Harbour authorities, dam operators and water utilities are buying jointly, by open tender, a small tethered underwater vehicle with a camera and a gripper. Today they send divers to look at gates, piles and intakes and to bring up lost tools. The work is in dark water, fresh and salt, close to walls and often in a current. The pilot must be able to face a wall while moving along it and up or down it, and must see what the gripper holds. If power or link fails, the vehicle has to rise by itself.

Crews work from small boats with ordinary hand tools. They recharge between dives without opening anything that must stay dry. Their own workshops replace damaged parts, so spares should be few in kind. The vehicle takes the crews' present tether (7.4 mm across, one signal pair, no power) and their chargers (16.8 V, 10 A).

The maker is a mid-sized builder of marine instruments. It has machining, plastics, sheet-metal and electronics shops, and contract suppliers for castings, forgings, profiles, composites, rubber, welded work and coatings.

| Target or limit | Value |
|---|---|
| Yearly volume | 2,400 |
| Depth, continuous immersion (IP68) | 500 m |
| Mass in air, ready to dive | at most 16 kg |
| Width and height, for the boats' racks | at most 400 x 265 mm |
| Length with gripper, without tether | at most 700 mm |
| Gripper load | 3 kg, objects to 40 mm across |
| Camera tilt | at least 50° up and down |
| Light at the source | at least 8,000 lm |
| Dive, mostly hovering | at least 1 h |
| On-board supply | 14.8 V nominal |
| Net lift, fresh and sea water | 1 to 5 N |
| Works cost | at most 3,000 euros |

The designer's answer:

**1. What the water and the work ask**

At 500 m the sea presses with 1,025 × 9.81 × 500 = 5.03 MPa. That sizes housings, dome, foam and every moving seal. The gripper's 3 kg weigh 29 N, far more than the 1 to 5 N of net lift, so buoyancy alone cannot raise such a load. Facing a wall while moving along it needs thrust ahead, sideways and upward, and a controlled heading.

**2. Two dry housings, the battery below**

One long housing would need the electronics' 276 mm tube plus a 150 mm pack, so 426 mm before ends and plugs. It would also put the pack at the height of the electronics. I use two tubes of equal length, with axes 210 and 99 mm above the ground. The low pack helps the vehicle to right itself.

**3. A frame of flat plates**

A moulded hull needs a large tool and is scrapped whole after a hard knock. Routed HDPE plates need no mould, don't corrode and weigh almost nothing in water. The side plates are 10 mm thick and the panels 12 mm. Twelve M5 screws draw the sides onto square nuts in the panels. One front and one rear panel shape serve both sides, turned over.

**4. Six thrusters, four of them at 45°**

Four level thrusters square to the hull would give two units of thrust in each direction. At 45° all four work together and give 4 × 0.707 = 2.8 units, ahead or sideways. They also turn it to face a wall; what current it can hold against is to be tested. Two vertical thrusters stand at mid-length, 100 mm either side of the centre. They lift and roll the vehicle but cannot pitch it; I accept that to save two more thrusters.

**5. Motors that run wet**

A sealed motor would need a rotating seal against 5 MPa, six times over. A potted stator and a coated rotor run flooded instead, which serves the cost limit.

- The motor gives 9.55/380 × 19 A = 0.48 N m; the propeller is meant to take 0.45 N m at 4,200 rpm. About 60 N of thrust is an estimate to be tested.
- The 71 mm propeller turns in a 73 mm throat.
- A 4.92 mm shaft runs in 5 mm plastic bushes. Their base is glass-filled PBT, because a swelling plastic would close that play.
- One duct fits all six places. Three propellers of each hand balance the torque.

**6. Tubes, flanges and dome**

The main tube is 6061 aluminium, 106 mm outside with a 5 mm wall: 5.03 × 53/5 = 53 MPa, about a fifth of its yield. Even an endless tube would buckle only at 2 × 69,000/0.89 × (5/101)³ = 19 MPa. Each flange carries two radial O-rings and one face ring. End caps are 13.5 mm thick inside the flange.

A flat window would cut off the tilted view. The acrylic dome has a 42 mm outer radius and a 6 mm wall: 5.03 × 1.5 × 42³/(42³ - 36³) = 20.4 MPa at its inner face.

**7. Seeing the jaws**

The camera tilts about the dome's centre, so it looks squarely through the wall at every angle. A servo with 90° of travel each way drives it through 24:36 gears, which gives 60°. The bite, 178 mm below the camera and 203 mm ahead, lies 41° down, so in view. The 48 g camera, at most 20 mm off its axis, needs 0.01 N m; the drive is rated 0.08 N m.

Two 3,500 lm lamps fall short of 8,000 lm. Two of 1,500 lm, low at the front, fill the gap and light the jaws. All four share one body.

**8. A gripper that holds without current**

A ball screw could run back under load. A plain M6 x 1 screw locks itself. A 22 mm gear motor turns it, and a double-row bearing takes the thrust both ways.

- The sea pushes the 8 mm rod in with 5.03 × 50.3 = 253 N. Of the drive's 320 N rating, 67 N remain to open the jaws at depth, less seal friction. The driver stops at 390 N.
- Closing at the rating gives each jaw about 320/2 × 18/30.5 = 94 N at mid-bite. Holding 29 N then needs a friction coefficient of 0.16. At the bite's front it is 320/2 × 18/54.5 = 53 N, which needs 0.28.
- The gripper is 336 mm long. Wholly ahead of the dome it would make the vehicle about 758 mm long, so its rear part lies under the battery housing.

**9. Lift that survives 500 m**

Soft foam collapses at this pressure. Epoxy syntactic foam of 0.36 g/cm³ lifts 0.665 kg per litre in sea water. Blocks fill the four fairings, and four more hang under the deck, two of them at the bow to bear the gripper. Five 100 g weights trim the vehicle; four sit amidships and come off for fresh water.

**10. Current and cables**

Six thrusters at 19 A draw 114 A. The 18 Ah pack gives 150 A, and the controller holds the sum to 130 A. Two 10 mm² leads join the housings through underwater plugs. Unplugged, the same sockets take the charger, so the pack stays in its housing; the housing's vent plug does have to come out while it charges.

Each thruster has a 30 A controller and its own potted cable. Ties hold the cables clear of the propellers. The four lamps are chained on one cable, which saves ports but lets one damaged cable darken the lamps after it.

**Making**

- Frame plates: routed HDPE.
- Ducts, motor bases, propellers, nose cones, fairings, jaws, tether thimble and camera gears: injection moulded. With 14,400 ducts a year the tools pay.
- Dome: moulded acrylic, gated on a flat of its rim, clear of the seal face, then annealed.
- Floats: syntactic foam moulded with draft, then sealed with epoxy.
- Tubes, flanges, caps, lamp and gripper bodies: turned 6061; those that meet water are hard anodised, as the lamp bezels, still drawn bare, must be.
- Cradles, straps, tray, bulkhead and camera yoke: cut and bent 5052 sheet.
- Saddles, lamp brackets, gripper clamp and clevis: 6063 profile, drilled and milled.
- Rod, shafts and lead screw: turned 316; rod and shafts are ground.
- Bought: motors, servo, camera, computer, pack, speed controllers, connectors, bearing, bushes, seals and screws.

**Assembly and service**

1. Build the main housing on its rear flange: cap, tray, camera, tube, then the dome end. Screw it to its cradles.
2. Add the deck panels with the level thrusters, then floats and fairings.
3. Fit the left side plate. Bring up the floor with gripper and battery housing, then close the right side.
4. Drop in the vertical thrusters, close the lamps, tie the cables, fit the weights and plug in the battery.

Four M3 screws hold each thruster; those of a level one lie under a fairing and its float. Changing any thruster also means opening the main housing, where its potted cable ends. The gripper comes off with its clamp by two M5 bolts from below, and its cable unplugs inside its rear cap. Notches at the tube mouths let a blade lever the flanges out.

**Check against the brief**

- Depth 500 m: to be tested. The tube's stress leaves room; the dome's creep and the caps' strength between their ports must be worked out. The foam's figures are catalogue values.
- Mass: about 15.05 kg estimated, under 16 kg; to be weighed.
- Width 392 mm of 400: met. Height 264 mm of 265: met as drawn. With side plates 1 mm deeper the main flanges would stand at exactly 265 mm, and tolerances could take a vehicle over the limit. So the plates, on which it stands, end 1 mm higher: 265 - 1 = 264 mm. Whether that covers plates, cradles and screw play must be added up. The cable ties under the floor still clear the ground by 0.9 mm.
- Length: met, about 622 mm of 700, from swinging jaw tips to rear cable arches.
- Gripper: 40 mm objects fit, as the jaws open about 69 mm at the front of the bite. Holding 3 kg is to be tested. The vehicle then hangs nose down and is hauled in by its tether; near level it carries only about 0.25 kg, by estimate. The buyers have yet to say whether that will do, and what pull their tether bears.
- Tilt 60° each way, 50° asked: met, using the servo's whole travel.
- Light: met at the nominal 14.8 V, with 10,000 lm at the source. Near the end of a charge little voltage is left over for the 12 V lamps; that is to be tested, and if they dim too far their drivers must step it up.
- One hour: to be tested. The pack allows a mean of 14.8 × 18 = 266 W. At full thrust it lasts under 10 minutes.
- Supply 14.8 V: met, 4 cells × 3.7 V.
- Crews' tether: 7.4 mm in a 7.7 mm bore, so it fits; the link over its one pair is to be tested.
- Crews' charger: 4 × 4.2 = 16.8 V, so it suits; its lead with underwater plugs isn't in the model yet.
- Charging without opening a dry housing: missed, as the battery housing's vent plug must come out. The housing's relief valve must be sized and tested to carry off a failing cell's gas alone, so that the plug can stay in; that may take a larger port.
- Net lift: about 2.3 N in sea water and 2 N in fresh, estimated; to be tested. The foam's loss at depth and the tether's weight in water, to be asked of the buyers, must come off it. It won't raise a loaded gripper, so with a load the vehicle misses the demand to rise by itself. When power or link fails under water, the jaws must open and drop the load, on a small reserve supply that has to be sized and tested at depth. The model that follows has neither this reserve supply nor the relief valve sized for charging yet, and both hold up its release.
- Cost: not costed; parts and labour must be summed against the 3,000 euros before release. Flooded motors, the common duct, untooled plates and shared flange shapes serve it.
- Other weak spots: pitch is held by trim alone, and the cable arches behind the rear cap lie free and can snag, so a guard must be added.

design.py (build123d, millimetres) builds the pieces and their assembly, and ends with product, the parts list, where each made piece names the folder of its shop programs. Its other words: bodies: what moves as one, the first standing still; joins: how the copies of a body hold; joints: a tree, each at 0 in the pose drawn; stops: copies that meet at the end of a range; loops: pins that close a linkage; couples: gears, screws, belts and cables; cables: drawn only; order: each copy with the way it comes from, and how far; show: about six seconds of the product at work; along: threaded on before the wire is fixed; yearly: how many are made in a year; spec: the ratings, loads, sizes and flows of such a product; drives: what moves each axis; tools: tool points with their payload; balances: it walks, flies, swims or balances. Part 1 of 4:

FILE: design.py
import functools
import math

from build123d import *


# The dome points to -y. Round pieces lie along their own z, plates in their own x and y.

# ---------------------------------------------------------------- screws and seals
PITCH = {2: 0.4, 2.5: 0.45, 3: 0.5, 4: 0.7, 5: 0.8, 6: 1}
CLEAR = {2: 2.4, 2.5: 2.9, 3: 3.4, 4: 4.5, 5: 5.5}
FINE = 0.75  # pitch of the small glands
GROOVE = {3: (4, 2.4), 2: (2.7, 1.55), 1.5: (2, 1.2), 1: (1.3, 0.8)}  # width and depth by cord: 20% squeeze
SPIGOT_PLAY = 0.1  # on the diameter, off the spigot

# ---------------------------------------------------------------- frame
HEIGHT, SIDE_TOP = 265, 248
SIDE_X, SIDE_T, SIDE_EDGE = 150, 10, 2  # inner face, thickness, edge radius
GROUND = 1  # where the side plates end, which keeps the main flanges 1 under the height limit; the finished vehicle is set down by so much
SIDE_REAR = (216, GROUND), (219, 150), (209, SIDE_TOP)
SIDE_FRONT = (-188, SIDE_TOP), (-197, 150), (-199, GROUND)
SIDE_CORNERS = 50, 30, 25, 20  # rear low, rear high, front high, front low
WINDOW_Z, STRUT, WINDOW_R = (78, 166), 10, 22  # windows for the jets
WINDOW_END = 128  # the posts beyond cover the level thrusters' flanks
PANEL_T = 12
PANEL_Z, BOTTOM_Z = 176, 3  # undersides
DECK_Z, FLOOR_Z = PANEL_Z + PANEL_T, BOTTOM_Z + PANEL_T
PANEL_NUTS_Y, BOTTOM_NUTS_Y = (72, 152), 115
SLOT_NUT, NUT_IN, EDGE_HOLE = (8, 4), 10, 18  # DIN 557 M5 square nuts
NUT_GRIP, NUT_RELIEF, NUT_POCKET = 0.08, 2, (PANEL_T + SLOT_NUT[0]) / 2  # a nut is pressed to its pocket's floor, and the walls keep it from turning
TONGUE_X, TONGUE_FROM, TONGUE_TO = 53, 48, {"front": 142, "rear": 165}
ROSETTE, ROSETTE_R, ROSETTE_SLOT, ROSETTE_EYE = (100, 75), 16.5, 7, 12  # drains
TIE_WINDOWS, TIE_WINDOW = ((76, 179), (94, 179)), (12, 14)
SPINE, SPINE_END, ARM_ROOT, ARM_FROM, NOSE = 60, 168, (92, 58), 62, (36, -188)  # bottom panel
ARM_X, ARM_ENDS = 64, (200, -190)  # its arms shield the level thrusters from the sea bed: inner edge, rear and front end
COUNTERBORE = {4: (8.5, 3), 5: (10.5, 3.5)}
BALLAST, BALLAST_THREAD = (30, 26, 16), 9  # 100 g each
SEA_PLACES = [(s * 17, t * 14) for t in (1, -1) for s in (1, -1)]  # amidships, so that these four come off for fresh water and leave the vehicle level
TRIM_PLACES = (0, 150), (90, 170), (-90, 170), (90, -170), (-90, -170)  # the corners are for other tools
BALLAST_HOLES, BALLAST_COUNT = [*SEA_PLACES, *TRIM_PLACES], 5
KEY_PORT = 52.5, 10  # x of the holes through which a key reaches the battery housing's screws; their size, and that under each float's screw
DECK_TIE_X, DECK_TIE_Y = 136, (59, 138)  # ties that keep the cables out of the propellers
DECK_TIE_LOOP, TIE_BAND = (11.2, 21.6), (2.5, 1.1)
THIN_CABLE, THIN_TIE_W = 3.8, 4.2  # of the lamps and the gripper; the loop of a tie round one of them
LINK_HOLE, LINK_HOLE_D = (-98, 22), 14  # the cable between the lower lamps passes the side plates at floor level
LINK_TIES = (126, -104, -20), (62, -146, -30)  # x, y and the cable's slant at each tie on the floor
SLACK_TIES = (-30, 140), (0, 105), (30, 112)  # on the three legs of the gripper cable's slack
POST_TIE = -142, 124  # y and z of the tie on the cable between a side's two lamps

# ---------------------------------------------------------------- fairings and floats
FAIRING_X, FAIRING_END, SCOOP_R = (55, 149.5), 195, 46.5  # at the rim
FAIRING_RADII = 23, 19, 9, 6  # inner and outer corner, outer and inner horn
CROWN_X, CROWN_END, CROWN_SCOOP, CROWN_RADII = (84, 128.5), 167, 58, (9, 8, 7, 7)  # the flat top
FAIRING_ROWS = (0, 0), (42, 0.2), (51, 0.265), (59, 0.37), (66, 0.53), (71, 0.74), (74, 1)  # height, share of the way from rim to crown
FAIRING_H, FAIRING_WALL, FLOAT_GAP = FAIRING_ROWS[-1][0], 2.2, 0.5
VENTS_AT, VENT_GROUPS, VENT_PITCH, VENT = (104, 69.5), 24, 3.8, (15.5, 1.8)
BLEED_HOLE = 1.5
# Trim: 15.05 kg with its cables displaces 14.92 L, so the vehicle is 2.3 N light in sea water and floats level, its buoyancy 20 above its weight
FOAM_DENSITY = 0.36  # g/cm3: epoxy syntactic foam of glass microspheres, rated to 1000 m; at 500 m it loses 0.5% of its volume and takes up under 1% of water
UNDER_H, UNDER_DRAFT, UNDER_R, UNDER_GAP = 126, 1, 4, 1  # the floats that hang from the deck; the gap is to housings and straps
JET_ROOM, JET_EAVES = 45, 20  # from a level thruster's axis: what stays clear, and how near the foam comes over its nozzle
BELLY_X, BELLY_LEG, BELLY_END, BELLY_SCREW = (8, 54, 122), (56, 48), 116, (70, 64)  # keel edge, flank and eaves; inner corner of a leg
BOW_CORNER, BOW_SIDE, BOW_R, BOW_SCREW_IN, BOW_COVE = (148, -195), 50, 18, 19, 7
FLOAT_WELL, FLOAT_PILOT, HEAD_ROOM, WASHER = (11, 28), 3.2, (7, 3.5), (4.3, 9, 0.8)  # a screw's well and the foam over it; room for a fairing screw's head
BOSS_IN, BOSS_R, BOSS_HOLE, BOSS_DEEP = 4.8, 2.8, 2.3, 9
FAIRING_BOSSES = [(FAIRING_X[0] + BOSS_IN, y) for y in (55, 163)] + [(FAIRING_X[1] - BOSS_IN, y) for y in (52, 172)]

# ---------------------------------------------------------------- thrusters: z along the jet, the pad toward +x
LIFT_X, LIFT_Z = 100, 213
VECTOR_AT, VECTOR_ANGLE = (102, 115), 45  # the four level thrusters
PAD_X, PAD_SQUARE, PAD_BOSS, PAD_HOLE_TO = SIDE_X - LIFT_X, 19, 8, 40.6
NOZZLE_HALF, LIP_R, THROAT_R, OUTLET_R = 22, 43, 36.5, 40.2
BELLMOUTH_Z, VANE_Z, VANE_T = -11, 14, 2.8
HUB_R, SHELL = 18, 2.2
TAIL_TIP, NOSE_TIP = 48, 30
FOOT_R, FOOT_W, FOOT_TOP, ARM_SCREW_Z, ARM_SEAT_R = 39, 5, -13, -17, 42.9
BASE_WEB, TUBE_D, TUBE_TOP, STATOR_Z = 2.5, 10, 5, (-12, 4)
BUSH = 5, 7, 5, 11, 1  # bore, seat, length, flange, flange thickness
STATOR_D, MAGNET_RING, MAGNET_Z = 24.5, (29, 32), (-11.4, 8.6)
BELL_Z, BELL_BOSS, PROP_SCREW_R = (6.1, 10.6, 15), 9, 9.5
SHAFT_Z, SHAFT_RUN, SHAFT_SEAT = (-29.5, 17.5), 4.92, 5.025
COLLAR_PLAY, FLOW_HOLE = 0.4, 4  # water runs through hub and bell, over the winding and the bushes
CLIP, CLIP_GROOVE = (4, 9, 0.7), 0.75  # DIN 6799: it keeps the bell on the shaft against the thrust
COLLAR = 10, 6  # DIN 705 A for a 5 mm shaft
NOSE_SCREW_R, LEAD_HOLE, LEAD_R, TAPPING_PILOT = 12.5, 6.5, 11, 1.8
PROP_R, PROP_PITCH, PROP_HUB_Z, BLADES, BLADE_Z = 35.5, 90, (-12, 13), 3, -3  # about 6 kgf for 0.45 N m at 4200 rpm
BLADE_ROWS = (12, -5.5, 12, 6.4), (22, -5.5, 10, 3.9), (29, -5.5, 8.5, 2.5), (37, -5.5, 7, 1.5)  # radius, edges, thickness
BLADE_LAND, BLADE_FILLET = 0.8, 1.5  # a blade bears 8 MPa at the rated thrust, and 11 in its fillet

# ---------------------------------------------------------------- housings
MAIN_Z, MAIN_BORE = 211, 96
BATTERY_Z, BATTERY_BORE = 100, 90
TUBE_HALF, TUBE_WALL, MOUTH, MOUTH_DEEP = 138, 5, 1, 8  # the mouths are wider, so that the rings pass the screw holes
RIM_T, RIM_OVER, SPIGOT, FLANGE_WALL = 6, 6, 24, 9
RADIAL_GROOVES = -15, -21.5
FACE_GROOVE_IN, BOLT_OVER, BOLTS = 6, 2, 6  # from the tube's bore
RETAINER_IN, RETAINER_DEEP = 5, 6.2
RETAINERS = 240, 300  # underneath, where a key reaches them
PRY_NOTCH = 10, 2  # at both sides of each mouth: a blade in it levers the flange out
PLUG_KEY, KEY_ANGLE, KEY_IN, KEY_DEEP, KEY_NOTCH = (3, 10), 270, 3, 6, (3.2, 5)  # a pin in a notch lines the screw holes up
CAP_T, CAP_BOSS = 5.5, 8
DOME_R, DOME_WALL, DOME_FLANGE = 42, 6, (46.5, 3)
DOME_SUNK, DOME_PLAY = DOME_WALL - DOME_FLANGE[1], 0.2  # the rim is as thick as the wall, which is packed through it; its rear half lies in the front flange
DOME_GATE = 46  # a flat on the rim takes the gate, clear of the seal face
RING_R, RING_LUG, RING_BLEND = 49.5, 3.5, 6  # the dome's ring is cut back between the lugs for its screws
DOME_LIP = 3.5  # the front flange reaches in under the whole wall of the dome
PORT, FITTING_AF, FITTING_THREAD, FITTING_NUT = 10.2, 14, 20, 4  # ports for M10 x 1.5 penetrators
JACKET_END = 3  # a cable's jacket ends in the fitting's head, and only its cores pass the shank
PORT_RINGS = (30, 10, 0), (12.4, 4, 45)  # radius, count, first angle
BATTERY_PORTS, BATTERY_VENT, BATTERY_RELIEF = {"plus": (2, -13), "minus": (17, 13)}, (-12, 18), (-22, -3)
SOCKET_D, SOCKET_PORT, SOCKET_AF, SOCKET_H, SOCKET_NUT = 16, 16.25, 22, 5, 5  # M16 x 1.5 sockets, for the vehicle's leads or the charger's
SOCKET_NOSE, SOCKET_PIN = 10, (7, 12)
PLUG_SLEEVE, PLUG_ELBOW, PLUG_BOOT = (21, 11), (15, 18), (13, 9, 24)  # across and high; across, and the lead's height; root, tip and length
CRADLE_T, CRADLE_W, CRADLE_BEND, CRADLE_FLAT, CRADLE_END, CRADLE_ANGLE = 4, 20, 6, 4.5, 74, 40.5
CRADLE_SCREWS = [(66, TUBE_HALF - CRADLE_W / 2 + s * 5) for s in (-1, 1)]
SADDLE_Y, SADDLE_L, SADDLE_HALF, SADDLE_WALL, SADDLE_FOOT, SADDLE_SCREW_X = 45, 34, 34, 4, 7, 20
SADDLE_PIN, PIN_PROUD, PIN_SEAT = (4, 10), 2, (4.5, 2.2)  # a pin in each saddle keys the tube against sliding and turning
STRAP_Y, STRAP_W, STRAP_END, STRAP_SCREW_X = 52, 20, 70.5, 63.5
LINER, LINER_SQUEEZE = 3, 0.3  # solid rubber, which keeps its thickness at depth
PACK_D, PACK_L, PACK_PAD = 89, 150, 40  # each soft pad is squeezed by 1, with about 20 N
PACK_SOCKET_AT, PACK_SOCKET, PACK_PLUG, PLUG_LEADS = (-15, -5), (24, 16, 13), (12, 18), 10  # it opens sideways; the plug's nose and grip

# ---------------------------------------------------------------- tray and camera
SHEET, BEND_R = 2, 2
TRAY_REAR, TRAY_FRONT, TRAY_HALF, TRAY_NOSE = TUBE_HALF - SPIGOT, -98, 45, (-119, -25, 14.5)
TAB_W, TAB_H, TAB_RELIEF = 12, (15, 16), 8
TRAY_SCREW, TRAY_THREAD, BULKHEAD_SCREW = (10, 41.3), 7, (-8.5, 39)
CLINCH = 4.2, 0.9, 6.3, 1.5  # self-clinching M3 nut: shank and body, each across and high
BULKHEAD_R, CHEEK_X, CHEEK_HALF = 47.4, 26.8, 6
BULKHEAD_WINDOWS = (13, 22), (-11, 19)
TRAY_WINDOW_Y, TRAY_WINDOW, TRAY_SLOTS, TRAY_SLOT = 4, (12, 62), ((-20, 36), (-20, -36)), (20, 7)  # for the thrusters' supply, and for the small leads
TILT_Y, TILT_RANGE = -TUBE_HALF - RIM_T, 60
GEAR_TEETH, PINION_TEETH, MODULE, GEAR_FACE, BACKLASH = 36, 24, 1, 3, 0.2
SERVO_Y = TILT_Y + (GEAR_TEETH + PINION_TEETH) * MODULE / 2
SERVO_CASE, SERVO_EARS, SERVO_HOLES, SERVO_EAR_T, SERVO_SPLINE, SERVO_TOP = (-16.7, 6.1, 12.2), (-21.45, 10.85), (-19.2, 8.6), 2.5, 4.8, 13.8
YOKE_X, YOKE_BACK, YOKE_HALF, YOKE_EAR = 19, 14, 16, 10
GEAR_STAND, GEAR_SCREW_R, GEAR_SEAT, CAMERA_SCREWS = 0.6, 6.8, (4.4, 3), (9, 12)
BOARD_T, STANDOFF_D, STANDOFF_L = 1.6, 4.2, 8
BOARDS = {  # side of the tray, middle along y, size, hole pitch; the compass lies at the far end from the heavy currents
    "Power board": (-1, 58, (100, 84), (76, 74)),
    "Control board": (-1, -57, (52, 64), (44, 52)),
    "Computer": (1, -47, (85, 56), (78, 49)),
    "Tether modem": (-1, -17, (26, 46), (16, 36)),
}
BATTERY_LEAD_Z = round(PORT_RINGS[1][0] / math.sqrt(2), 1)  # the battery's terminals stand in line with their ports
LUG_REACH, LUG_H = 20, 4.5  # M5 tube lug for 10 mm2, barrel toward the board: from its hole to the barrel's end, and the lead's height
POWER_SOCKETS = {"plus": (-33, BATTERY_LEAD_Z), "minus": (-33, -BATTERY_LEAD_Z), "switch": (-44, -27), "lamps": (-14, -36.5), "gripper": (-14, 36.5), "modem": (24, -37), "control": (22, 37), "computer": (46, 35.5)}
BLOCK_X, BLOCK, BLOCK_ENTRY = 27, (19.2, 62.4, 16.7), 5.5  # insulated 12-pole lever terminal block for the thrusters, 4 mm2, 32 A; the leads go in level, from the front
POLE_PITCH, POLE_PINS = 5, (8.2, 1.4)  # each pole has two pins: their distance and hole
PRESS_PINS = 2.54, 1.5  # pitch and hole under the battery's terminals
TERMINAL_Y = [2 * POLE_PITCH * row for row in (1.5, 2.5, -0.5, 0.5, -1.5, -2.5)]  # between a thruster's plus and minus
MODEM_SOCKETS = {"tether": (-7, 9), "supply": (-7, -9), "Ethernet": (6, 9)}
JACKS = {"Ethernet plug": (10, (21, 16, 13.5), (14, 11.7, 8), (16, 13, 9)), "USB plug": (-10, (17, 13, 15), (9, 12, 4.5), (20, 16, 8))}  # place; jack, the plug's nose, its grip
CONTROL_SOCKETS = {"power": (-8, 27), "computer": (8, 27), "depth": (-9, -27), "leak": (0.5, -27), "servo": (10, -27), "lamps": (21, 12), "gripper": (21, 0),
                   **{f"thruster {k + 1}": (x, y) for k, (x, y) in enumerate((x, y) for x in (-21.5, -15.5) for y in (13, 0, -13))}}
ESC, ESC_AT = (34, 18, 6), [(y, z) for z in (24, 0, -24) for y in (84, 44)]  # next to the rear flange, which takes their heat
BULLET, BULLET_PITCH = (4.5, 10), 5.2  # sockets for the motor's three leads

# ---------------------------------------------------------------- lamps: z forward from the back of the cap
LAMP_X, LAMP_Y, LAMP_Z = 179, -151, (222, 26)
LAMP_R, BARREL_R, BARREL_Z, LAMP_FLARE = 17, 14.5, (11, 36), 2.5
LAMP_CAP_T, LAMP_SPIGOT, LAMP_FRONT, BEZEL_T = 3, 5, 43, 5
LAMP_BORE, LAMP_CORE, LED_BORE = 23, (20.5, 40.5), 16  # the pocket behind the core holds the driver and a turn of its lead
LAMP_SCREW_R, LAMP_SCREW_DEEP, FOOT_THREAD, LAMP_PORT = 14.5, 4.2, 6.8, 6
LENS_D, LENS_T, LENS_CROWN, LENS_RING = 23, 3.5, (19, 4), 18
LENS_HOLLOW = 5  # radius round the LED: the beam is 130 deg wide in water, and takes in the jaws from all four lamps
DRIVER_D, DRIVER_T, DRIVER_SCREW_R, THERMAL_PAD, LED_LEAD = 22, 1.2, 8.2, 0.5, (4.5, 3)
DRIVER_SOCKET, DRIVER_SOCKET_H = (7.8, 40), 4.7  # radius and angle of its keyed three-pin socket
BRACKET_L, BRACKET_HALF, BRACKET_T, BRACKET_BOLTS, BRACKET_SINK = 24, 13, 8, (8, 9), 9.2
LAMP_DIP = 30  # an upper lamp swings so far down about its front bolt; the rear bolt clamps it in a slot
BRACKET_AT = sum(BARREL_Z) / 2
GLAND_D, GLAND_AF, GLAND_H = 6, 10, 14

# ---------------------------------------------------------------- gripper: stations are distances ahead of mid-length
GRIPPER_Z, GRIPPER_D, GRIPPER_BORE, GRIPPER_SEAT = 33, 30, 24, 26
GRIPPER_TUBE, END_CAP_T, END_SPIGOT, SHELF, SHELF_DOWN = (68, 287), 4, 14, 8, 5
CLOSING_IN, CLOSING_DEEP, CLOSING_ANGLES = 4, 5.3, (225, 315)  # cap and nose are pushed in without turning, and screwed from underneath
COLLAR_GAP = 0.2  # the nose stops short of the tube's end, so that it seats on the motor mount
MOTOR_AT, MOUNT_L, GEARBOX, MOTOR_L, MOTOR_PCD = 191, 15, (22, 22), 47, 17
MOUNT_PIN, MOUNT_PIN_AT = (2, 8), (0, -10.6)  # it takes the motor's torque into the nose
BEARING, RELIEF_W = (6, 17, 9), 1.5  # 30/6, double-row angular contact, for the thrust both ways
SCREW_D, SCREW_END, SCREW_HUB = 6, 245, 9.5  # M6 x 1 lead screw, greased; it locks itself
NUT_AT, NUT_L, NUT_D, NUT_THREAD, NUT_ROOM = 220, 36, 14, 12, 14.5
ROD_AT, ROD_D, ROD_PLAY, KEY_AT, KEY_D = (246, 307), 8, 0.04, 251, 3
ROD_NECK, NECK_AT = 6.5, (256.5, 259.5)  # the neck goes first through the seals, which its cross hole doesn't touch
ROD_GROOVES, NOSE_GROOVES = (275.5, 280), (269, 273)
ROD_BUSH, ROD_BORE, WIPER = (10, 10), 8.2, (12, 3)  # the rod runs in a plastic bush and clears the anodised bore; what passes the wiper never reaches a seal
BUFFER, BUFFER_SQUEEZE = (11, 3), 0.5  # a urethane washer ends the stroke each way: about 1 kN/mm, so 470 N with the rotor's inertia
NOSE_FACE, NOSE_BOSS, FORK_SCREW_X, FORK_THREAD = 293, (12, 1.5), 8.6, 7.2
NOSE_END, NOSE_SEAM, FORK_SLOT = 301.5, (296, 1, 0.5), 20  # the fork lies in a slot across the round nose; the seam's station, width and depth
STROKE = 13.5
PIVOT_X, PIVOT_AT, PIN_AT, PIVOT_D = 18, 316, 317.5, 4
FORK_H, FORK_GAP, FORK_BASE, FORK_FLOOR, FORK_INNER, FORK_TIP = 19.8, 12.2, 8, 16, 12.8, 5.8
FORK_BORE, FORK_LIP = NOSE_BOSS[0] + 0.1, 8.4  # a lip in the fork's bore keeps the wiper in and takes the front buffer
CLEVIS_W, CLEVIS_BACK, DOWEL_X, DOWEL_AT, DOWEL_D, DOWEL_L = 11, 302, 2.2, 304.6, 2.5, 20
JAW_T, JAW_L, JAW_LAP, JAW_ARM_R, JAW_SLOT = 12, 66, 4, 5.5, (17.8, 23.7)
JAW_BACK = (6.4, 1), (5.8, 33.5), (-13.5, JAW_L)  # from the pivot, x outward and y forward
JAW_BITE = (-PIVOT_X, 54.5), (-11.8, 30.5), (-PIVOT_X, 7)
JAW_EYE = ((-2.3, 15), 6.7), ((-5.1, 43.5), 4.3), 54, 72  # two ends, outer and inner radius
JAW_STEPS, JAW_LAP_PLAY = ((-6, 12), (-13.3, 50)), 0.1  # where arm and tip are halved, so that the two jaws cross
JAW_RAMP = 3.2, 2  # width and fall of the lead-in on each tip's lap
JAW_HOLE, JAW_CORED, JAW_DRAFT = PIVOT_D + 0.2, PIVOT_D - 0.6, 0.6  # the slot is moulded to size; the pivot's hole is cored, then reamed
JAW_RELIEF = 12.6, 1.4, 6  # along the arm, depth, radius: it clears the clevis when the jaws are open
TIP_CORE, HEEL_CORES, CORE_DEEP = ((-11.6, 48.6), (-4.2, 51.2), (-11.6, 61)), (((3, 5.6), 2.8), ((-2.8, 4.7), 2)), 8.5  # in the thick of the jaw, against sink
TEETH, TOOTH_PITCH, TOOTH_D = 13, 2.8, 1.5
CLAMP_AT, CLAMP_L, CLAMP_WALL, CLAMP_FOOT, CLAMP_EAR, CLAMP_SLIT = 170, 30, 3.5, (31, 10), (28, 8), 2
CLAMP_BOLTS, CLAMP_SCREW_X = (24, 16), -23  # two M5, 16 apart
GRIPPER_BOARD, GRIPPER_BOARD_SCREWS, LEAD_ROOM = (20, 31), (6, 4), (9, 19.5)
GRIPPER_SOCKETS = {"cable": (4, 7.6), "motor": (2.5, 25.3)}

# ---------------------------------------------------------------- tether anchor
TETHER_D, TETHER_NECK = 7.4, (9, 2.5)
THIMBLE_AT, THIMBLE_ANGLE, THIMBLE_R, THIMBLE_TIP, THIMBLE_L = (111, 183), 140, 21, 3, 50
THIMBLE_ROWS = (0, 0), (1.6, 0.35), (2.9, 1.4), (3.8, 3.3), (4.2, 4.2)  # half of the groove: height, growth
THIMBLE_H, THIMBLE_WEB, THIMBLE_EYE, THIMBLE_SCREWS = 6, 2.5, (16, 9.5), ((-8, 9), (-8, -9))

STAND = Align.CENTER, Align.CENTER, Align.MIN
HANG = Align.CENTER, Align.CENTER, Align.MAX


# ================================================================ helpers
def polar(r, angle, centre=(0, 0)):
    return centre[0] + r * math.cos(math.radians(angle)), centre[1] + r * math.sin(math.radians(angle))


def circle_of(r, count, first=0):
    return [polar(r, first + k * 360 / count) for k in range(count)]


def corners(dx, dy, centre=(0, 0)):
    return [(centre[0] + s * dx / 2, centre[1] + t * dy / 2) for s, t in ((1, 1), (-1, 1), (-1, -1), (1, -1))]


def turned_by(point, angle, centre=(0, 0)):
    return polar(math.hypot(*point), angle + math.degrees(math.atan2(point[1], point[0])), centre)


def facing(origin, way, x=None):
    """A place whose z points along way."""
    return Plane(origin, x_dir=x, z_dir=way).location


def radial(r, angle, z):
    return facing((*polar(r, angle), z), (*polar(1, angle), 0), (0, 0, 1))


def flipped(x=0, y=0, z=0):
    return Pos(x, y, z) * Rot(180, 0, 0)


def lifted(points, z):
    return [(*p, z) for p in points]


def sink(d, depth):
    """A hole, down from each of the current places."""
    Cylinder(d / 2, depth, align=HANG, mode=Mode.SUBTRACT)


def tapped(d, depth, pitch=None):
    """A blind thread, and its pilot two pitches deeper."""
    pitch = pitch or PITCH[d]
    sink(d, depth)
    sink(d - pitch, depth + 2 * pitch)


def half_section(outside, inside=()):
    """Half the section of a round piece; outside and inside are (radius, z), both from the same end."""
    with BuildSketch(Plane.XZ) as sketch:
        points = [*outside, *(inside[::-1] if inside else [(0, outside[-1][1]), (0, outside[0][1])])]
        area = sum(a[0] * b[1] - a[1] * b[0] for a, b in zip(points, points[1:] + points[:1]))
        Polygon(*points[::1 if area > 0 else -1], align=None)
    return sketch.sketch


def groove(r0, r1, z0, z1):
    revolve(half_section([(r1, z0), (r1, z1)], [(r0, z0), (r0, z1)]), Axis.Z, mode=Mode.SUBTRACT)


def near(shape, *points):
    return [shape.vertices().sort_by_distance((*p, 0))[0] for p in points]


def upstand(face, way, height, up=1):
    """Section of a bend and its flange in sheet: face is the flange's outside, way points to it, height counts from the plate's back."""
    out = BEND_R + SHEET
    p = lambda x, z: (face + way * x, z if up > 0 else SHEET - z)
    with BuildSketch(Plane.XZ) as sketch:
        with BuildLine():
            ThreePointArc(p(-out, 0), p(*polar(out, -45, (-out, out))), p(0, out))
            Polyline(p(0, out), p(0, height), p(-SHEET, height), p(-SHEET, out))
            ThreePointArc(p(-SHEET, out), p(*polar(BEND_R, -45, (-out, out))), p(-out, SHEET))
            Line(p(-out, SHEET), p(-out, 0))
        make_face()
    return sketch.sketch


# ================================================================ frame
PAD_HOLES = corners(PAD_SQUARE, PAD_SQUARE)
VECTOR_HOLES = [turned_by(p, VECTOR_ANGLE, VECTOR_AT) for p in PAD_HOLES]
THIMBLE_HOLES = [turned_by(p, THIMBLE_ANGLE, THIMBLE_AT) for p in THIMBLE_SCREWS]
FRAME_HOLES = [(s * y, PANEL_Z + PANEL_T / 2) for s in (1, -1) for y in PANEL_NUTS_Y] + [(s * BOTTOM_NUTS_Y, BOTTOM_Z + PANEL_T / 2) for s in (1, -1)]
FLOOR_TIES = [*[(s * x, y, 90 - s * slant) for s in (1, -1) for x, y, slant in LINK_TIES], *[(*p, 0) for p in SLACK_TIES]]
BOW_SCREW = BOW_CORNER[0] - BOW_SCREW_IN, BOW_CORNER[1] + BOW_SCREW_IN


def tie_holes(width, centre, angle=0):
    return [polar(s * (width / 2 + TIE_BAND[1]), angle, centre) for s in (1, -1)]


TIE_HOLES = [p for y in DECK_TIE_Y for p in tie_holes(DECK_TIE_LOOP[0], (DECK_TIE_X, y))]
LIFT_HOLES = corners(PAD_SQUARE, PAD_SQUARE, (0, LIFT_Z))
LAMP_HOLES = [(LAMP_Y - BRACKET_AT + s * BRACKET_BOLTS[0], z + BRACKET_BOLTS[1]) for z in LAMP_Z for s in (1, -1)]
SIDE_HOLES = {CLEAR[5]: FRAME_HOLES, CLEAR[4]: LAMP_HOLES[1:], CLEAR[3]: LIFT_HOLES + tie_holes(THIN_TIE_W, POST_TIE)}


def lamp_slot():
    with BuildSketch() as sketch:
        SlotArc(Edge.make_three_point_arc(*(polar(2 * BRACKET_BOLTS[0], a, LAMP_HOLES[1]) for a in (0, LAMP_DIP / 2, LAMP_DIP))), CLEAR[4])
    return sketch.sketch


def side_outline():
    with BuildSketch() as sketch:
        with BuildLine():
            ThreePointArc(*SIDE_REAR)
            Line(SIDE_REAR[2], SIDE_FRONT[0])
            ThreePointArc(*SIDE_FRONT)
            Line(SIDE_FRONT[2], SIDE_REAR[0])
        make_face()
        for point, r in zip((*SIDE_REAR[::2], *SIDE_FRONT[::2]), SIDE_CORNERS):
            fillet(near(sketch, point), r)
        with Locations(*[(way * (STRUT + WINDOW_END) / 2, sum(WINDOW_Z) / 2) for way in (1, -1)]):
            RectangleRounded(WINDOW_END - STRUT, WINDOW_Z[1] - WINDOW_Z[0], WINDOW_R, mode=Mode.SUBTRACT)
        with Locations(LINK_HOLE):
            Circle(LINK_HOLE_D / 2, mode=Mode.SUBTRACT)
    return sketch.sketch


def make_side_plate():
    with BuildPart() as plate:
        extrude(side_outline(), SIDE_T, dir=(0, 0, 1))
        fillet(plate.edges().group_by(Axis.Z)[0] + plate.edges().group_by(Axis.Z)[-1], SIDE_EDGE)
        for d, points in SIDE_HOLES.items():
            with Locations(*lifted(points, SIDE_T)):
                sink(d, SIDE_T)
        extrude(lamp_slot(), SIDE_T, dir=(0, 0, 1), mode=Mode.SUBTRACT)
    return plate.part


def float_plan(inner, outer, end, scoop, radii):
    """Plan of a float: a rounded box, scooped out round the vertical thruster."""
    a, b, c, d = radii
    hub = Vector(LIFT_X, 0)
    horn = lambda x, r: Vector(x, math.sqrt((scoop + r) ** 2 - (x - LIFT_X) ** 2))
    outer_horn, inner_horn = horn(outer - c, c), horn(inner + d, d)
    touch = lambda centre: hub + (centre - hub).normalized() * scoop
    with BuildLine() as line:
        Line((inner, inner_horn.Y), (inner, end - a))
        RadiusArc((inner, end - a), (inner + a, end), a)
        Line((inner + a, end), (outer - b, end))
        RadiusArc((outer - b, end), (outer, end - b), b)
        Line((outer, end - b), (outer, outer_horn.Y))
        RadiusArc((outer, outer_horn.Y), touch(outer_horn), c)
        RadiusArc(touch(outer_horn), touch(inner_horn), -scoop)
        RadiusArc(touch(inner_horn), (inner, inner_horn.Y), d)
    return Wire(line.edges())


def panel_outline(end):
    with BuildSketch() as sketch:
        make_face(float_plan(FAIRING_X[0], SIDE_X, FAIRING_END, SCOOP_R, FAIRING_RADII).edges())
        step = FAIRING_X[0] - TONGUE_X
        roots = (FAIRING_X[0], TONGUE_TO[end] + step), (FAIRING_X[0], TONGUE_FROM - step)
        Polygon(roots[0], (TONGUE_X, TONGUE_TO[end]), (TONGUE_X, TONGUE_FROM), roots[1], align=None)
        fillet(near(sketch, *roots), 4)
        with Locations(ROSETTE):
            Circle(ROSETTE_EYE / 2, mode=Mode.SUBTRACT)
        for k in range(4):
            SlotArc(Edge.make_three_point_arc(*(polar(ROSETTE_R, 90 * k + a, ROSETTE) for a in (20, 45, 70))), ROSETTE_SLOT, mode=Mode.SUBTRACT)
        if end == "rear":
            with Locations(*TIE_WINDOWS):
                RectangleRounded(*TIE_WINDOW, 4, mode=Mode.SUBTRACT)
    return sketch.sketch


def panel_holes(end):
    return {CLEAR[3]: VECTOR_HOLES + FAIRING_BOSSES + TIE_HOLES, CLEAR[4]: CRADLE_SCREWS + THIMBLE_HOLES * (end == "rear"),
            FLOAT_PILOT: [BELLY_SCREW] + [(BOW_SCREW[0], -BOW_SCREW[1])] * (end == "front")}


NUT_REACH = [(size - NUT_GRIP - NUT_RELIEF) / 2 for size in SLOT_NUT[::-1]]  # of the cutter's middle, across and along the panel's edge


def nut_reliefs(s, y):
    """Where the cutter runs out of a pocket's corners; it spares the wall that the nut pulls on."""
    (across, along), x, r = NUT_REACH, SIDE_X - NUT_IN, NUT_RELIEF / 2
    return [(s * (x + dx), y + t * dy) for t in (1, -1) for dx, dy in ((across, along + r), (-across - r, along))[::t]]


def nut_pockets(ends):
    with BuildSketch() as sketch:
        for s, y in ends:
            with Locations((s * (SIDE_X - NUT_IN), y)):
                Rectangle(SLOT_NUT[1] - NUT_GRIP, SLOT_NUT[0] - NUT_GRIP)
            with Locations(*nut_reliefs(s, y)):
                Circle(NUT_RELIEF / 2)
    return sketch.sketch


def edge_joints(ends, floor):
    """A blind pocket for each square nut, and the screw's hole from the panel's edge."""
    extrude(Pos(Z=floor) * nut_pockets(ends), NUT_POCKET, dir=(0, 0, 1), mode=Mode.SUBTRACT)
    with Locations(*[facing((s * SIDE_X, y, PANEL_T / 2), (s, 0, 0)) for s, y in ends]):
        sink(CLEAR[5], EDGE_HOLE)


PANEL_ENDS = [(1, y) for y in PANEL_NUTS_Y]
BOTTOM_ENDS = [(s, t * BOTTOM_NUTS_Y) for s in (1, -1) for t in (1, -1)]


def centre_panel(end):
    with BuildPart() as panel:
        extrude(panel_outline(end), PANEL_T, dir=(0, 0, 1))
        edge_joints(PANEL_ENDS, PANEL_T - NUT_POCKET)
        for d, points in panel_holes(end).items():
            with Locations(*lifted(points, PANEL_T)):
                sink(d, PANEL_T)
    return panel.part


def make_front_panel():
    return centre_panel("front")


def make_rear_panel():
    return centre_panel("rear")


SADDLE_HOLES, STRAP_HOLES = corners(2 * SADDLE_SCREW_X, 2 * SADDLE_Y), corners(2 * STRAP_SCREW_X, 2 * STRAP_Y)
CLAMP_HOLES = [(CLAMP_BOLTS[0], -CLAMP_AT + s * CLAMP_BOLTS[1] / 2) for s in (1, -1)]
FLOOR_TIE_HOLES = [p for x, y, angle in FLOOR_TIES for p in tie_holes(THIN_TIE_W, (x, y), angle)]
BOTTOM_HOLES = {4: SADDLE_HOLES + STRAP_HOLES, 5: CLAMP_HOLES + BALLAST_HOLES}


def bottom_outline():
    (x, y), (rear, front) = ARM_ROOT, ARM_ENDS
    with BuildSketch() as sketch:
        with BuildLine():
            ThreePointArc((x, -y), (SPINE, 0), (x, y))
            Polyline((x, y), (SIDE_X, ARM_FROM), (SIDE_X, rear), (ARM_X, rear), (ARM_X, SPINE_END), (0, SPINE_END), (0, NOSE[1]), NOSE, (NOSE[0], -SPINE_END),
                     (ARM_X, -SPINE_END), (ARM_X, front), (SIDE_X, front), (SIDE_X, -ARM_FROM), (x, -y))
        make_face()
        fillet(near(sketch, (x, y), (x, -y)), 30)
        fillet(near(sketch, (ARM_X, rear), (ARM_X, SPINE_END), (NOSE[0], -SPINE_END), (ARM_X, -SPINE_END), (ARM_X, front)), 10)
        fillet(near(sketch, NOSE), 4)
        with Locations(*[(x, s * y) for s in (1, -1) for x, y in ((KEY_PORT[0], TUBE_HALF - RETAINER_IN), BELLY_SCREW)], BOW_SCREW):
            Circle(KEY_PORT[1] / 2, mode=Mode.SUBTRACT)
        mirror(about=Plane.YZ)
    return sketch.sketch


def make_bottom_panel():
    with BuildPart() as panel:
        extrude(bottom_outline(), PANEL_T, dir=(0, 0, 1))
        edge_joints(BOTTOM_ENDS, 0)
        for size, points in BOTTOM_HOLES.items():
            with Locations(*[flipped(*p) for p in points]):
                sink(CLEAR[size], PANEL_T)
                sink(*COUNTERBORE[size])
        with Locations(*lifted(FLOOR_TIE_HOLES, PANEL_T)):
            sink(CLEAR[3], PANEL_T)
    return panel.part


def make_ballast():
    with BuildPart() as block:
        Box(*BALLAST, align=STAND)
        with Locations(flipped()):
            tapped(5, BALLAST_THREAD)
    return block.part


CRADLE_R, CRADLE_TOP, CRADLE_RUN = MAIN_BORE / 2 + TUBE_WALL, PANEL_Z - MAIN_Z, Vector(polar(CRADLE_FLAT, CRADLE_ANGLE))
CRADLE_KNEE = Vector(polar(CRADLE_R + CRADLE_T + CRADLE_BEND, CRADLE_ANGLE - 90)) + CRADLE_RUN
CRADLE_HOLES = [(s * x, y - TUBE_HALF + CRADLE_W / 2) for s in (1, -1) for x, y in CRADLE_SCREWS]


def make_cradle():
    r, angle, run, knee = CRADLE_R, CRADLE_ANGLE - 90, CRADLE_RUN, CRADLE_KNEE
    with BuildPart() as cradle:
        with BuildSketch(Plane.XZ):
            with BuildLine():
                for seat, bend in ((r, CRADLE_BEND + CRADLE_T), (r + CRADLE_T, CRADLE_BEND)):
                    start = Vector(polar(seat, angle))
                    RadiusArc((0, -seat), start, -seat)
                    Line(start, start + run)
                    RadiusArc(start + run, knee + (0, bend), bend)
                    Line(knee + (0, bend), (CRADLE_END, knee.Y + bend))
                Line((0, -r), (0, -r - CRADLE_T))
                Line((CRADLE_END, knee.Y + CRADLE_BEND), (CRADLE_END, knee.Y + CRADLE_BEND + CRADLE_T))
            make_face()
            mirror(about=Plane.YZ)
        extrude(amount=CRADLE_W / 2, both=True)
        with Locations(*lifted(CRADLE_HOLES, CRADLE_TOP + 1)):
            sink(4, CRADLE_T + 2)
        with Locations(*cradle_retainers()):
            sink(CLEAR[3], CRADLE_T + 1)
    return cradle.part


def cradle_retainers():
    r = CRADLE_R + CRADLE_T
    return [facing((x * r, CRADLE_W / 2 - RETAINER_IN, z * r), (x, 0, z)) for x, z in (polar(1, a) for a in RETAINERS)]


def saddle_section():
    r, height = BATTERY_BORE / 2 + TUBE_WALL, BATTERY_Z - FLOOR_Z
    with BuildSketch() as sketch:
        Rectangle(2 * SADDLE_HALF, height - 38.5, align=(Align.CENTER, Align.MIN))
        with Locations((0, height)):
            Circle(r, mode=Mode.SUBTRACT)
        with BuildSketch(mode=Mode.SUBTRACT) as window:
            with Locations((0, SADDLE_FOOT)):
                Rectangle(2 * (SADDLE_HALF - SADDLE_WALL), height / 2, align=(Align.CENTER, Align.MIN))
            with Locations((0, height)):
                Circle(r + SADDLE_WALL, mode=Mode.SUBTRACT)
            fillet(window.vertices(), 2)
    return sketch.sketch


SADDLE_SEAT = facing((0, BATTERY_Z - FLOOR_Z - BATTERY_BORE / 2 - TUBE_WALL, 0), (0, 1, 0))


def make_saddle():
    with BuildPart() as saddle:
        extrude(saddle_section(), SADDLE_L / 2, both=True)
        with Locations(*[facing((s * SADDLE_SCREW_X, 0, 0), (0, -1, 0)) for s in (1, -1)]):
            sink(4, SADDLE_FOOT)
        with Locations(SADDLE_SEAT):
            Cylinder(SADDLE_PIN[0] / 2, 2 * (SADDLE_WALL + 1), mode=Mode.SUBTRACT)
    return saddle.part


STRAP_R = BATTERY_BORE / 2 + TUBE_WALL + LINER - LINER_SQUEEZE


def make_strap():
    leg, out = BATTERY_Z - FLOOR_Z, STRAP_R + SHEET
    with BuildPart() as strap:
        with BuildSketch(Plane.XZ) as section:
            with BuildLine():
                RadiusArc((0, leg + STRAP_R), (STRAP_R, leg), STRAP_R)
                Polyline((STRAP_R, leg), (STRAP_R, 0), (STRAP_END, 0), (STRAP_END, SHEET), (out, SHEET), (out, leg))
                RadiusArc((out, leg), (0, leg + out), -out)
                Line((0, leg + out), (0, leg + STRAP_R))
            make_face()
            fillet(near(section, (out, SHEET)), BEND_R)
            fillet(near(section, (STRAP_R, 0)), BEND_R + SHEET)
            mirror(about=Plane.YZ)
        extrude(amount=STRAP_W / 2, both=True)
        with Locations((STRAP_SCREW_X, 0, SHEET), (-STRAP_SCREW_X, 0, SHEET)):
            sink(CLEAR[4], SHEET)
    return strap.part


def make_liner():
    with BuildPart() as liner:
        with BuildSketch(Plane.XZ):
            Circle(STRAP_R)
            Circle(STRAP_R - LINER, mode=Mode.SUBTRACT)
            split(bisect_by=Plane.ZX)
        extrude(amount=STRAP_W / 2, both=True)
    return liner.part


def teardrop(grow):
    a, b = THIMBLE_R + grow, THIMBLE_TIP + grow
    angle = math.degrees(math.acos((a - b) / THIMBLE_L))
    tip = THIMBLE_L, 0
    with BuildLine() as line:
        ThreePointArc(polar(a, angle), (-a, 0), polar(a, -angle))
        Line(polar(a, -angle), polar(b, -angle, tip))
        ThreePointArc(polar(b, -angle, tip), polar(b, 0, tip), polar(b, angle, tip))
        Line(polar(b, angle, tip), polar(a, angle))
    return Wire(line.edges())


def make_thimble_half():
    lip_z, lip = THIMBLE_ROWS[-1]
    with BuildPart() as half:
        loft([Face(Pos(Z=z) * teardrop(grow)) for z, grow in (*THIMBLE_ROWS, (THIMBLE_H, lip - 0.1))], ruled=True)
        loft([Face(Pos(Z=z) * teardrop(grow)) for z, grow in ((THIMBLE_WEB, -2.4), (THIMBLE_H, -0.6))], mode=Mode.SUBTRACT)
        with Locations(*THIMBLE_SCREWS):
            Cone(4.4, 4.2, THIMBLE_H, align=STAND)
            Cone(CLEAR[4] / 2, CLEAR[4] / 2 + 0.1, THIMBLE_H, align=STAND, mode=Mode.SUBTRACT)
        with Locations((THIMBLE_EYE[0], 0)):
            Hole(THIMBLE_EYE[1])
    return half.part


# ================================================================ fairings and floats
@functools.cache
def fairing_body(wall=0.0):
    """The fairing's outside, or what lies a wall inside it."""
    reach = (FAIRING_END - CROWN_END + FAIRING_X[1] - CROWN_X[1]) / 2
    wires = []
    for k, (z, share) in enumerate(FAIRING_ROWS):
        (z0, s0), (z1, s1) = FAIRING_ROWS[max(k - 1, 0)], FAIRING_ROWS[min(k + 1, len(FAIRING_ROWS) - 1)]
        lean = math.pi / 2 if share == 1 else math.atan2((s1 - s0) * reach, z1 - z0)
        inset, drop = wall * math.cos(lean), wall * math.sin(lean) * (k > 0)
        mix = lambda rim, crown: rim + (crown - rim) * share
        plan = float_plan(mix(FAIRING_X[0], CROWN_X[0]) + inset, mix(FAIRING_X[1], CROWN_X[1]) - inset, mix(FAIRING_END, CROWN_END) - inset,
                          mix(SCOOP_R, CROWN_SCOOP) + max(inset, wall * 0.4), [mix(a, b) - inset for a, b in zip(FAIRING_RADII, CROWN_RADII)])
        wires.append(Pos(Z=z - drop) * plan)
    return Solid.make_loft(wires[:2], ruled=True) + Solid.make_loft(wires[1:])


def fairing_bosses(r):
    with BuildPart() as bosses:
        with BuildSketch():
            for x, y in FAIRING_BOSSES:
                SlotCenterPoint((x + math.copysign(BOSS_IN, x - LIFT_X), y), (x, y), 2 * r)
        extrude(amount=FAIRING_H, taper=-0.7)
    return bosses.part


def boss_pin():
    with BuildPart() as pin:
        Cone(BOSS_HOLE / 2, BOSS_HOLE / 2 - 0.1, BOSS_DEEP, align=STAND)
    return pin.part


def fairing_vents():
    with BuildSketch() as sketch:
        with Locations(VENTS_AT):
            Circle(BLEED_HOLE / 2)
            with GridLocations(VENT_GROUPS, 0, 2, 1), GridLocations(VENT_PITCH, 0, 3, 1):
                SlotOverall(*VENT, rotation=90)
    return sketch.sketch


@functools.cache
def make_fairing_a():
    """Right rear and left front."""
    with BuildPart() as fairing:
        add(fairing_body())
        with BuildPart(mode=Mode.SUBTRACT):
            add(fairing_body(FAIRING_WALL))
            add(fairing_bosses(BOSS_R), mode=Mode.SUBTRACT)
        with Locations(*FAIRING_BOSSES):
            add(boss_pin(), mode=Mode.SUBTRACT)
        extrude(Pos(Z=FAIRING_H - FAIRING_WALL) * fairing_vents(), FAIRING_WALL + 1, dir=(0, 0, 1), taper=-1, mode=Mode.SUBTRACT)
    return fairing.part


def float_pockets():
    """Room for the screw heads and ties on the panel."""
    with BuildPart() as room:
        with Locations(*VECTOR_HOLES, *CRADLE_SCREWS, *THIMBLE_HOLES):
            Cone(4.4, 4.1, 3, align=STAND)
        with BuildSketch(), Locations(*[(DECK_TIE_X, y) for y in DECK_TIE_Y]):
            SlotOverall(DECK_TIE_LOOP[0] + 2 * TIE_BAND[1] + 3, 5)
        extrude(amount=2, taper=5)
    return room.part


def float_body():
    with BuildPart() as body:
        add(fairing_body(FAIRING_WALL + FLOAT_GAP))
        add(fairing_bosses(BOSS_R + FLOAT_GAP), mode=Mode.SUBTRACT)
    return body.part


@functools.cache
def make_float_a():
    with BuildPart() as block:
        add(float_body())
        add(float_pockets(), mode=Mode.SUBTRACT)
    return block.part


def mirrored(piece, about=Plane.YZ):
    with BuildPart() as other:
        add(piece)
        mirror(about=about, mode=Mode.REPLACE)
    return other.part


def make_fairing_b():
    """Left rear and right front."""
    return mirrored(make_fairing_a())


def make_float_b():
    return mirrored(make_float_a())


def beside_jet(offset):
    """x + |y| along a line that runs so far outboard of a level thruster's axis."""
    return sum(VECTOR_AT) + offset * math.sqrt(2)


def along_y(r, z, length=2 * TUBE_HALF, y=0):
    """A rod along the vehicle; z counts as in the frame."""
    return facing((0, y, z - PANEL_Z), (0, 1, 0)) * Solid.make_cylinder(r, length, Plane.XY.offset(-length / 2))


def float_wells(points):
    """The room for each screw and its washer, from below."""
    (width, floor), taper = FLOAT_WELL, math.tan(math.radians(UNDER_DRAFT / 2))
    with BuildPart() as wells:
        with Locations(*points):
            Cone(CLEAR[5] / 2, CLEAR[4] / 2, floor, align=HANG)
        with Locations(*lifted(points, -floor)):
            Cone(width / 2 + (UNDER_H - floor) * taper, width / 2, UNDER_H - floor, align=HANG)
    return wells.part


def head_rooms(slots):
    """Over the fairings' screws, each from its middle toward the float's edge."""
    with BuildPart() as rooms:
        with BuildSketch():
            for centre, way in slots:
                SlotCenterPoint(Vector(centre) + Vector(way) * (HEAD_ROOM[0] / 2), centre, HEAD_ROOM[0])
        extrude(amount=-HEAD_ROOM[1], taper=5)
    return rooms.part


BELLY_HEADS = [((FAIRING_BOSSES[0][0], s * FAIRING_BOSSES[0][1]), (0, -s)) for s in (1, -1)]


def belly_hollows():
    """What the mould's lid makes: the main housing's bed and the room for screw heads."""
    return [along_y(MAIN_BORE / 2 + TUBE_WALL + UNDER_GAP, MAIN_Z), *head_rooms(BELLY_HEADS).solids()]

def belly_body():
    """Fills the wedge between the two housings, reaches over both level thrusters of its side, and has a leg beside each. z = 0 lies under the deck."""
    (keel, flank, reach), (x, y), eaves, clear = BELLY_X, BELLY_LEG, beside_jet(-JET_EAVES), beside_jet(-JET_ROOM)
    with BuildPart() as block:
        with BuildSketch() as plan:
            Polygon((keel, 0), (flank, 0), (flank, y), (reach, y), (reach, eaves - reach), (eaves - BELLY_END, BELLY_END), (keel, BELLY_END), align=None)
            mirror(about=Plane.XZ)
            fillet([v for v in plan.vertices() if abs(v.Y) > 1], UNDER_R)
        extrude(amount=PAD_X, dir=(0, 0, -1), taper=UNDER_DRAFT)
        with Locations(*[facing((VECTOR_AT[0], s * VECTOR_AT[1], -PAD_X), (1, -s, 0)) for s in (1, -1)]):
            Cylinder(JET_ROOM, 2 * BELLY_END, mode=Mode.SUBTRACT)
        add(along_y(BATTERY_BORE / 2 + TUBE_WALL + UNDER_GAP, BATTERY_Z), mode=Mode.SUBTRACT)
        for s in (1, -1):
            add(along_y(STRAP_R + SHEET + UNDER_GAP, BATTERY_Z, STRAP_W + 2 * UNDER_GAP, s * STRAP_Y), mode=Mode.SUBTRACT)
        with BuildSketch() as legs:
            Polygon((x, y), (clear - y, y), (x, clear - x), align=None)
            fillet(legs.vertices(), UNDER_R)
            mirror(about=Plane.XZ)
        for leg in legs.faces():
            extrude(leg, UNDER_H, dir=(0, 0, -1), taper=UNDER_DRAFT)
        add(float_wells([(BELLY_SCREW[0], s * BELLY_SCREW[1]) for s in (1, -1)]), mode=Mode.SUBTRACT)
    return block.part


def make_belly_float():
    with BuildPart() as block:
        add(belly_body())
        add(belly_hollows(), mode=Mode.SUBTRACT)
    return block.part


BOW_FACE = BOW_CORNER[0] - BOW_CORNER[1] - beside_jet(JET_ROOM)  # x + y on the face toward the thruster


def bow_hollows():
    """What the mould's lid makes: the room for a screw head at either side, and a cove in which the thruster's cable lies."""
    a, b = BOW_CORNER[0] - FAIRING_BOSSES[-1][0], -BOW_CORNER[1] - FAIRING_BOSSES[-1][1]
    cove = facing((BOW_FACE / 2, BOW_FACE / 2, 0), (1, -1, 0), (0, 0, 1)) * Solid.make_cylinder(BOW_COVE, 2 * BOW_FACE, Plane.XY.offset(-BOW_FACE))
    return [*head_rooms([((a, b), (-1, 0)), ((b, a), (0, -1))]).solids(), cove]


def bow_body():
    """Hangs under a front corner of the deck, beside the level thruster, and bears the gripper's weight. The origin is that corner; one piece serves both sides."""
    short = BOW_FACE - BOW_SIDE
    with BuildPart() as block:
        with BuildSketch() as plan:
            Polygon((0, 0), (BOW_SIDE, 0), (BOW_SIDE, short), (short, BOW_SIDE), (0, BOW_SIDE), align=None)
            fillet([v for v in plan.vertices() if v.X + v.Y > 1], UNDER_R)
            fillet(near(plan, (0, 0)), BOW_R)
        extrude(amount=UNDER_H, dir=(0, 0, -1), taper=UNDER_DRAFT)
        add(float_wells([(BOW_SCREW_IN, BOW_SCREW_IN)]), mode=Mode.SUBTRACT)
    return block.part


def make_bow_float():
    with BuildPart() as block:
        add(bow_body())
        add(bow_hollows(), mode=Mode.SUBTRACT)
    return block.part


# ================================================================ thruster
def ogive(base, tip, wall=0.0):
    """Half section of a cone on the hub's diameter, from z = base to its tip; with wall, the room inside."""
    r, length = HUB_R - wall, tip - base - wall
    with BuildSketch(Plane.XZ) as sketch:
        with BuildLine():
            Spline((r, base), (0.93 * r, base + 0.4 * length), (0.62 * r, base + 0.78 * length), (0, base + length), tangents=((-0.03, 1), (-1, 0.05)))
            Polyline((0, base + length), (0, base), (r, base))
        make_face()
    return sketch.sketch


def nozzle_section():
    low, top = -NOZZLE_HALF, NOZZLE_HALF
    with BuildSketch(Plane.XZ) as sketch:
        with BuildLine():
            Polyline((LIP_R - 2, low), (LIP_R, low), (LIP_R - 0.05, low + 2))
            RadiusArc((LIP_R - 0.05, low + 2), (41.1, BELLMOUTH_Z), 24)
            Line((41.1, BELLMOUTH_Z), (OUTLET_R, top - 1.6))
            ThreePointArc((OUTLET_R, top - 1.6), (38.5, top), (THROAT_R + 0.3, top - 1.6))
            Polyline((THROAT_R + 0.3, top - 1.6), (THROAT_R, VANE_Z), (THROAT_R + 0.4, BELLMOUTH_Z))
            RadiusArc((THROAT_R + 0.4, BELLMOUTH_Z), (LIP_R - 2, low), -18)
        make_face()
    return sketch.sketch


def vane():
    """One of the four spokes that carry the tail cone and guard the outlet."""
    with BuildPart() as spoke:
        with BuildSketch(Plane.YZ):
            Polygon((-VANE_T / 2, VANE_Z), (VANE_T / 2, VANE_Z), (VANE_T / 4, VANE_Z + 15), (-VANE_T / 4, VANE_Z + 15), align=None)
        extrude(amount=OUTLET_R)
        with BuildSketch(Plane.XZ):
            Polygon((12, VANE_Z), (OUTLET_R - 0.4, VANE_Z), (OUTLET_R - 0.7, NOZZLE_HALF + 1), (12, VANE_Z + 14), align=None)
        extrude(amount=VANE_T, both=True, mode=Mode.INTERSECT)
    return spoke.part


ARMS = 0, 90, 180, 270


def make_nozzle():
    with BuildPart() as nozzle:
        with BuildSketch(Plane.YZ.offset(PAD_X)):  # the pad: four bosses on a 19 mm square for M3 inserts, tied by a rim
            Rectangle(PAD_SQUARE + SHELL, PAD_SQUARE + SHELL)
            Rectangle(PAD_SQUARE - SHELL, PAD_SQUARE - SHELL, mode=Mode.SUBTRACT)
            with Locations(*PAD_HOLES):
                Circle(PAD_BOSS / 2)
        extrude(amount=-14, taper=-0.7)
        with Locations(*[radial(ARM_SEAT_R, a, ARM_SCREW_Z) for a in ARMS]):
            Cylinder(2.8, 4, align=HANG)
        Cylinder(FOOT_R - 0.5, 2 * NOZZLE_HALF, mode=Mode.SUBTRACT)
        revolve(nozzle_section(), Axis.Z)
        revolve(ogive(VANE_Z, TAIL_TIP), Axis.Z)
        with PolarLocations(0, 4, 45):
            add(vane())
        revolve(ogive(VANE_Z, TAIL_TIP, SHELL), Axis.Z, mode=Mode.SUBTRACT)
        with Locations(*[facing((PAD_X, y, z), (1, 0, 0)) for y, z in PAD_HOLES]):
            sink(4, PAD_X - PAD_HOLE_TO)
        with Locations((0, 0, FOOT_TOP)), PolarLocations(FOOT_R, 4):  # recesses for the arms' feet
            Box(10, FOOT_W + 0.3, 10, align=(Align.MAX, Align.CENTER, Align.MAX), mode=Mode.SUBTRACT)
        with Locations(*[radial(LIP_R + 1, a, ARM_SCREW_Z) for a in ARMS]):
            sink(CLEAR[2], 6)
    return nozzle.part


def make_motor_base():
    low, web = -NOZZLE_HALF, BASE_WEB - NOZZLE_HALF
    height, seat = FOOT_TOP - low, BUSH[2] - BUSH[4]
    with BuildPart() as base:
        with BuildSketch(Plane.XY.offset(low)):
            with PolarLocations(HUB_R - 1, 4):
                Rectangle(FOOT_R - HUB_R - 4, 3.4, align=(Align.MIN, Align.CENTER))
        extrude(amount=height - 1, taper=5)
        with BuildSketch(Plane.XY.offset(low)):
            with PolarLocations(FOOT_R, 4):
                Rectangle(8, FOOT_W, align=(Align.MAX, Align.CENTER))
            with Locations((0, NOSE_SCREW_R), (0, -NOSE_SCREW_R)):
                SlotOverall(8, 5, rotation=90)
        extrude(amount=height, taper=0.6)
        revolve(half_section([(HUB_R, low), (HUB_R - 0.15, FOOT_TOP), (HUB_R - SHELL, FOOT_TOP), (HUB_R - SHELL - 0.2, web), (6.4, web), (6.2, STATOR_Z[0]),
                              (TUBE_D / 2 + 0.1, STATOR_Z[0]), (TUBE_D / 2 - 0.1, TUBE_TOP)],
                             [(BUSH[1] / 2, low), (BUSH[1] / 2, low + seat), (3.2, low + seat), (2.9, TUBE_TOP - seat), (BUSH[1] / 2, TUBE_TOP - seat), (BUSH[1] / 2, TUBE_TOP)]), Axis.Z)
        with Locations((0, NOSE_SCREW_R, FOOT_TOP), (0, -NOSE_SCREW_R, FOOT_TOP)):
            Cone(TAPPING_PILOT / 2, TAPPING_PILOT / 2 + 0.09, height, align=HANG, mode=Mode.SUBTRACT)
        with Locations((LEAD_R, 0, web)):
            sink(LEAD_HOLE, BASE_WEB)
        with Locations(*[radial(FOOT_R, a, ARM_SCREW_Z) for a in ARMS]):
            sink(TAPPING_PILOT, 7)
    return base.part


NOSE_FLOOR, NOSE_WELLS = 3, ((0, NOSE_SCREW_R), (0, -NOSE_SCREW_R))


def nose_room():
    with BuildPart() as room:
        revolve(ogive(0, NOSE_TIP, SHELL), Axis.Z)
        with Locations(*NOSE_WELLS):
            Cone(4.2, 4.7, NOSE_TIP, align=STAND, mode=Mode.SUBTRACT)
    return room.part


def make_nose_cone():
    with BuildPart() as cone:
        revolve(ogive(0, NOSE_TIP), Axis.Z)
        add(nose_room(), mode=Mode.SUBTRACT)
        with Locations(*lifted(NOSE_WELLS, NOSE_FLOOR)):
            Cone(2.35, 2.85, NOSE_TIP, align=STAND, mode=Mode.SUBTRACT)
            sink(CLEAR[2], NOSE_FLOOR)
        with Locations((LEAD_R, 0)):
            Cone(LEAD_HOLE / 2, LEAD_HOLE / 2 + 0.5, NOSE_TIP, align=STAND, mode=Mode.SUBTRACT)
    return cone.part


def blade_point(r, y):
    """A point of the blade's mean surface."""
    return Vector(r, y, BLADE_Z + y * PROP_PITCH / (2 * math.pi * max(r, HUB_R)))


def blade():
    sections, land = [], Vector(0, 0, BLADE_LAND / 2)
    for r, y0, y1, thick in BLADE_ROWS:
        a, b, belly = blade_point(r, y0), blade_point(r, y1), Vector(0, 0, thick / 2)
        sections.append(Wire([Edge.make_three_point_arc(a + land, (a + b) / 2 + belly, b + land), Edge.make_line(b + land, b - land),
                              Edge.make_three_point_arc(b - land, (a + b) / 2 - belly, a - land), Edge.make_line(a - land, a + land)]))
    return Solid.make_loft(sections)


FLOW_HOLES = (PROP_SCREW_R, 0), (-PROP_SCREW_R, 0)


@functools.cache
def make_propeller_a():
    (low, top), bore = PROP_HUB_Z, MAGNET_RING[1] / 2 + 0.15
    with BuildPart() as propeller:
        revolve(Rot(Z=180 / BLADES) * half_section([(HUB_R, low), (HUB_R + 0.3, BLADE_Z), (HUB_R - 0.1, top)]), Axis.Z)
        with PolarLocations(0, BLADES):
            add(blade())
        fillet(propeller.edges(Select.NEW).filter_by(GeomType.BSPLINE), BLADE_FILLET)
        Cylinder(PROP_R, 2 * top, mode=Mode.INTERSECT)
        revolve(half_section([(bore + 0.35, low), (bore, BELL_Z[1])]), Axis.Z, mode=Mode.SUBTRACT)
        with Locations((0, 0, top)):
            sink(BELL_BOSS + 0.1, top)
            with Locations((0, PROP_SCREW_R), (0, -PROP_SCREW_R)):
                sink(CLEAR[3], top)
            with Locations(*FLOW_HOLES):
                sink(FLOW_HOLE, top)
    return propeller.part


def make_propeller_b():
    return mirrored(make_propeller_a(), Plane.XZ)
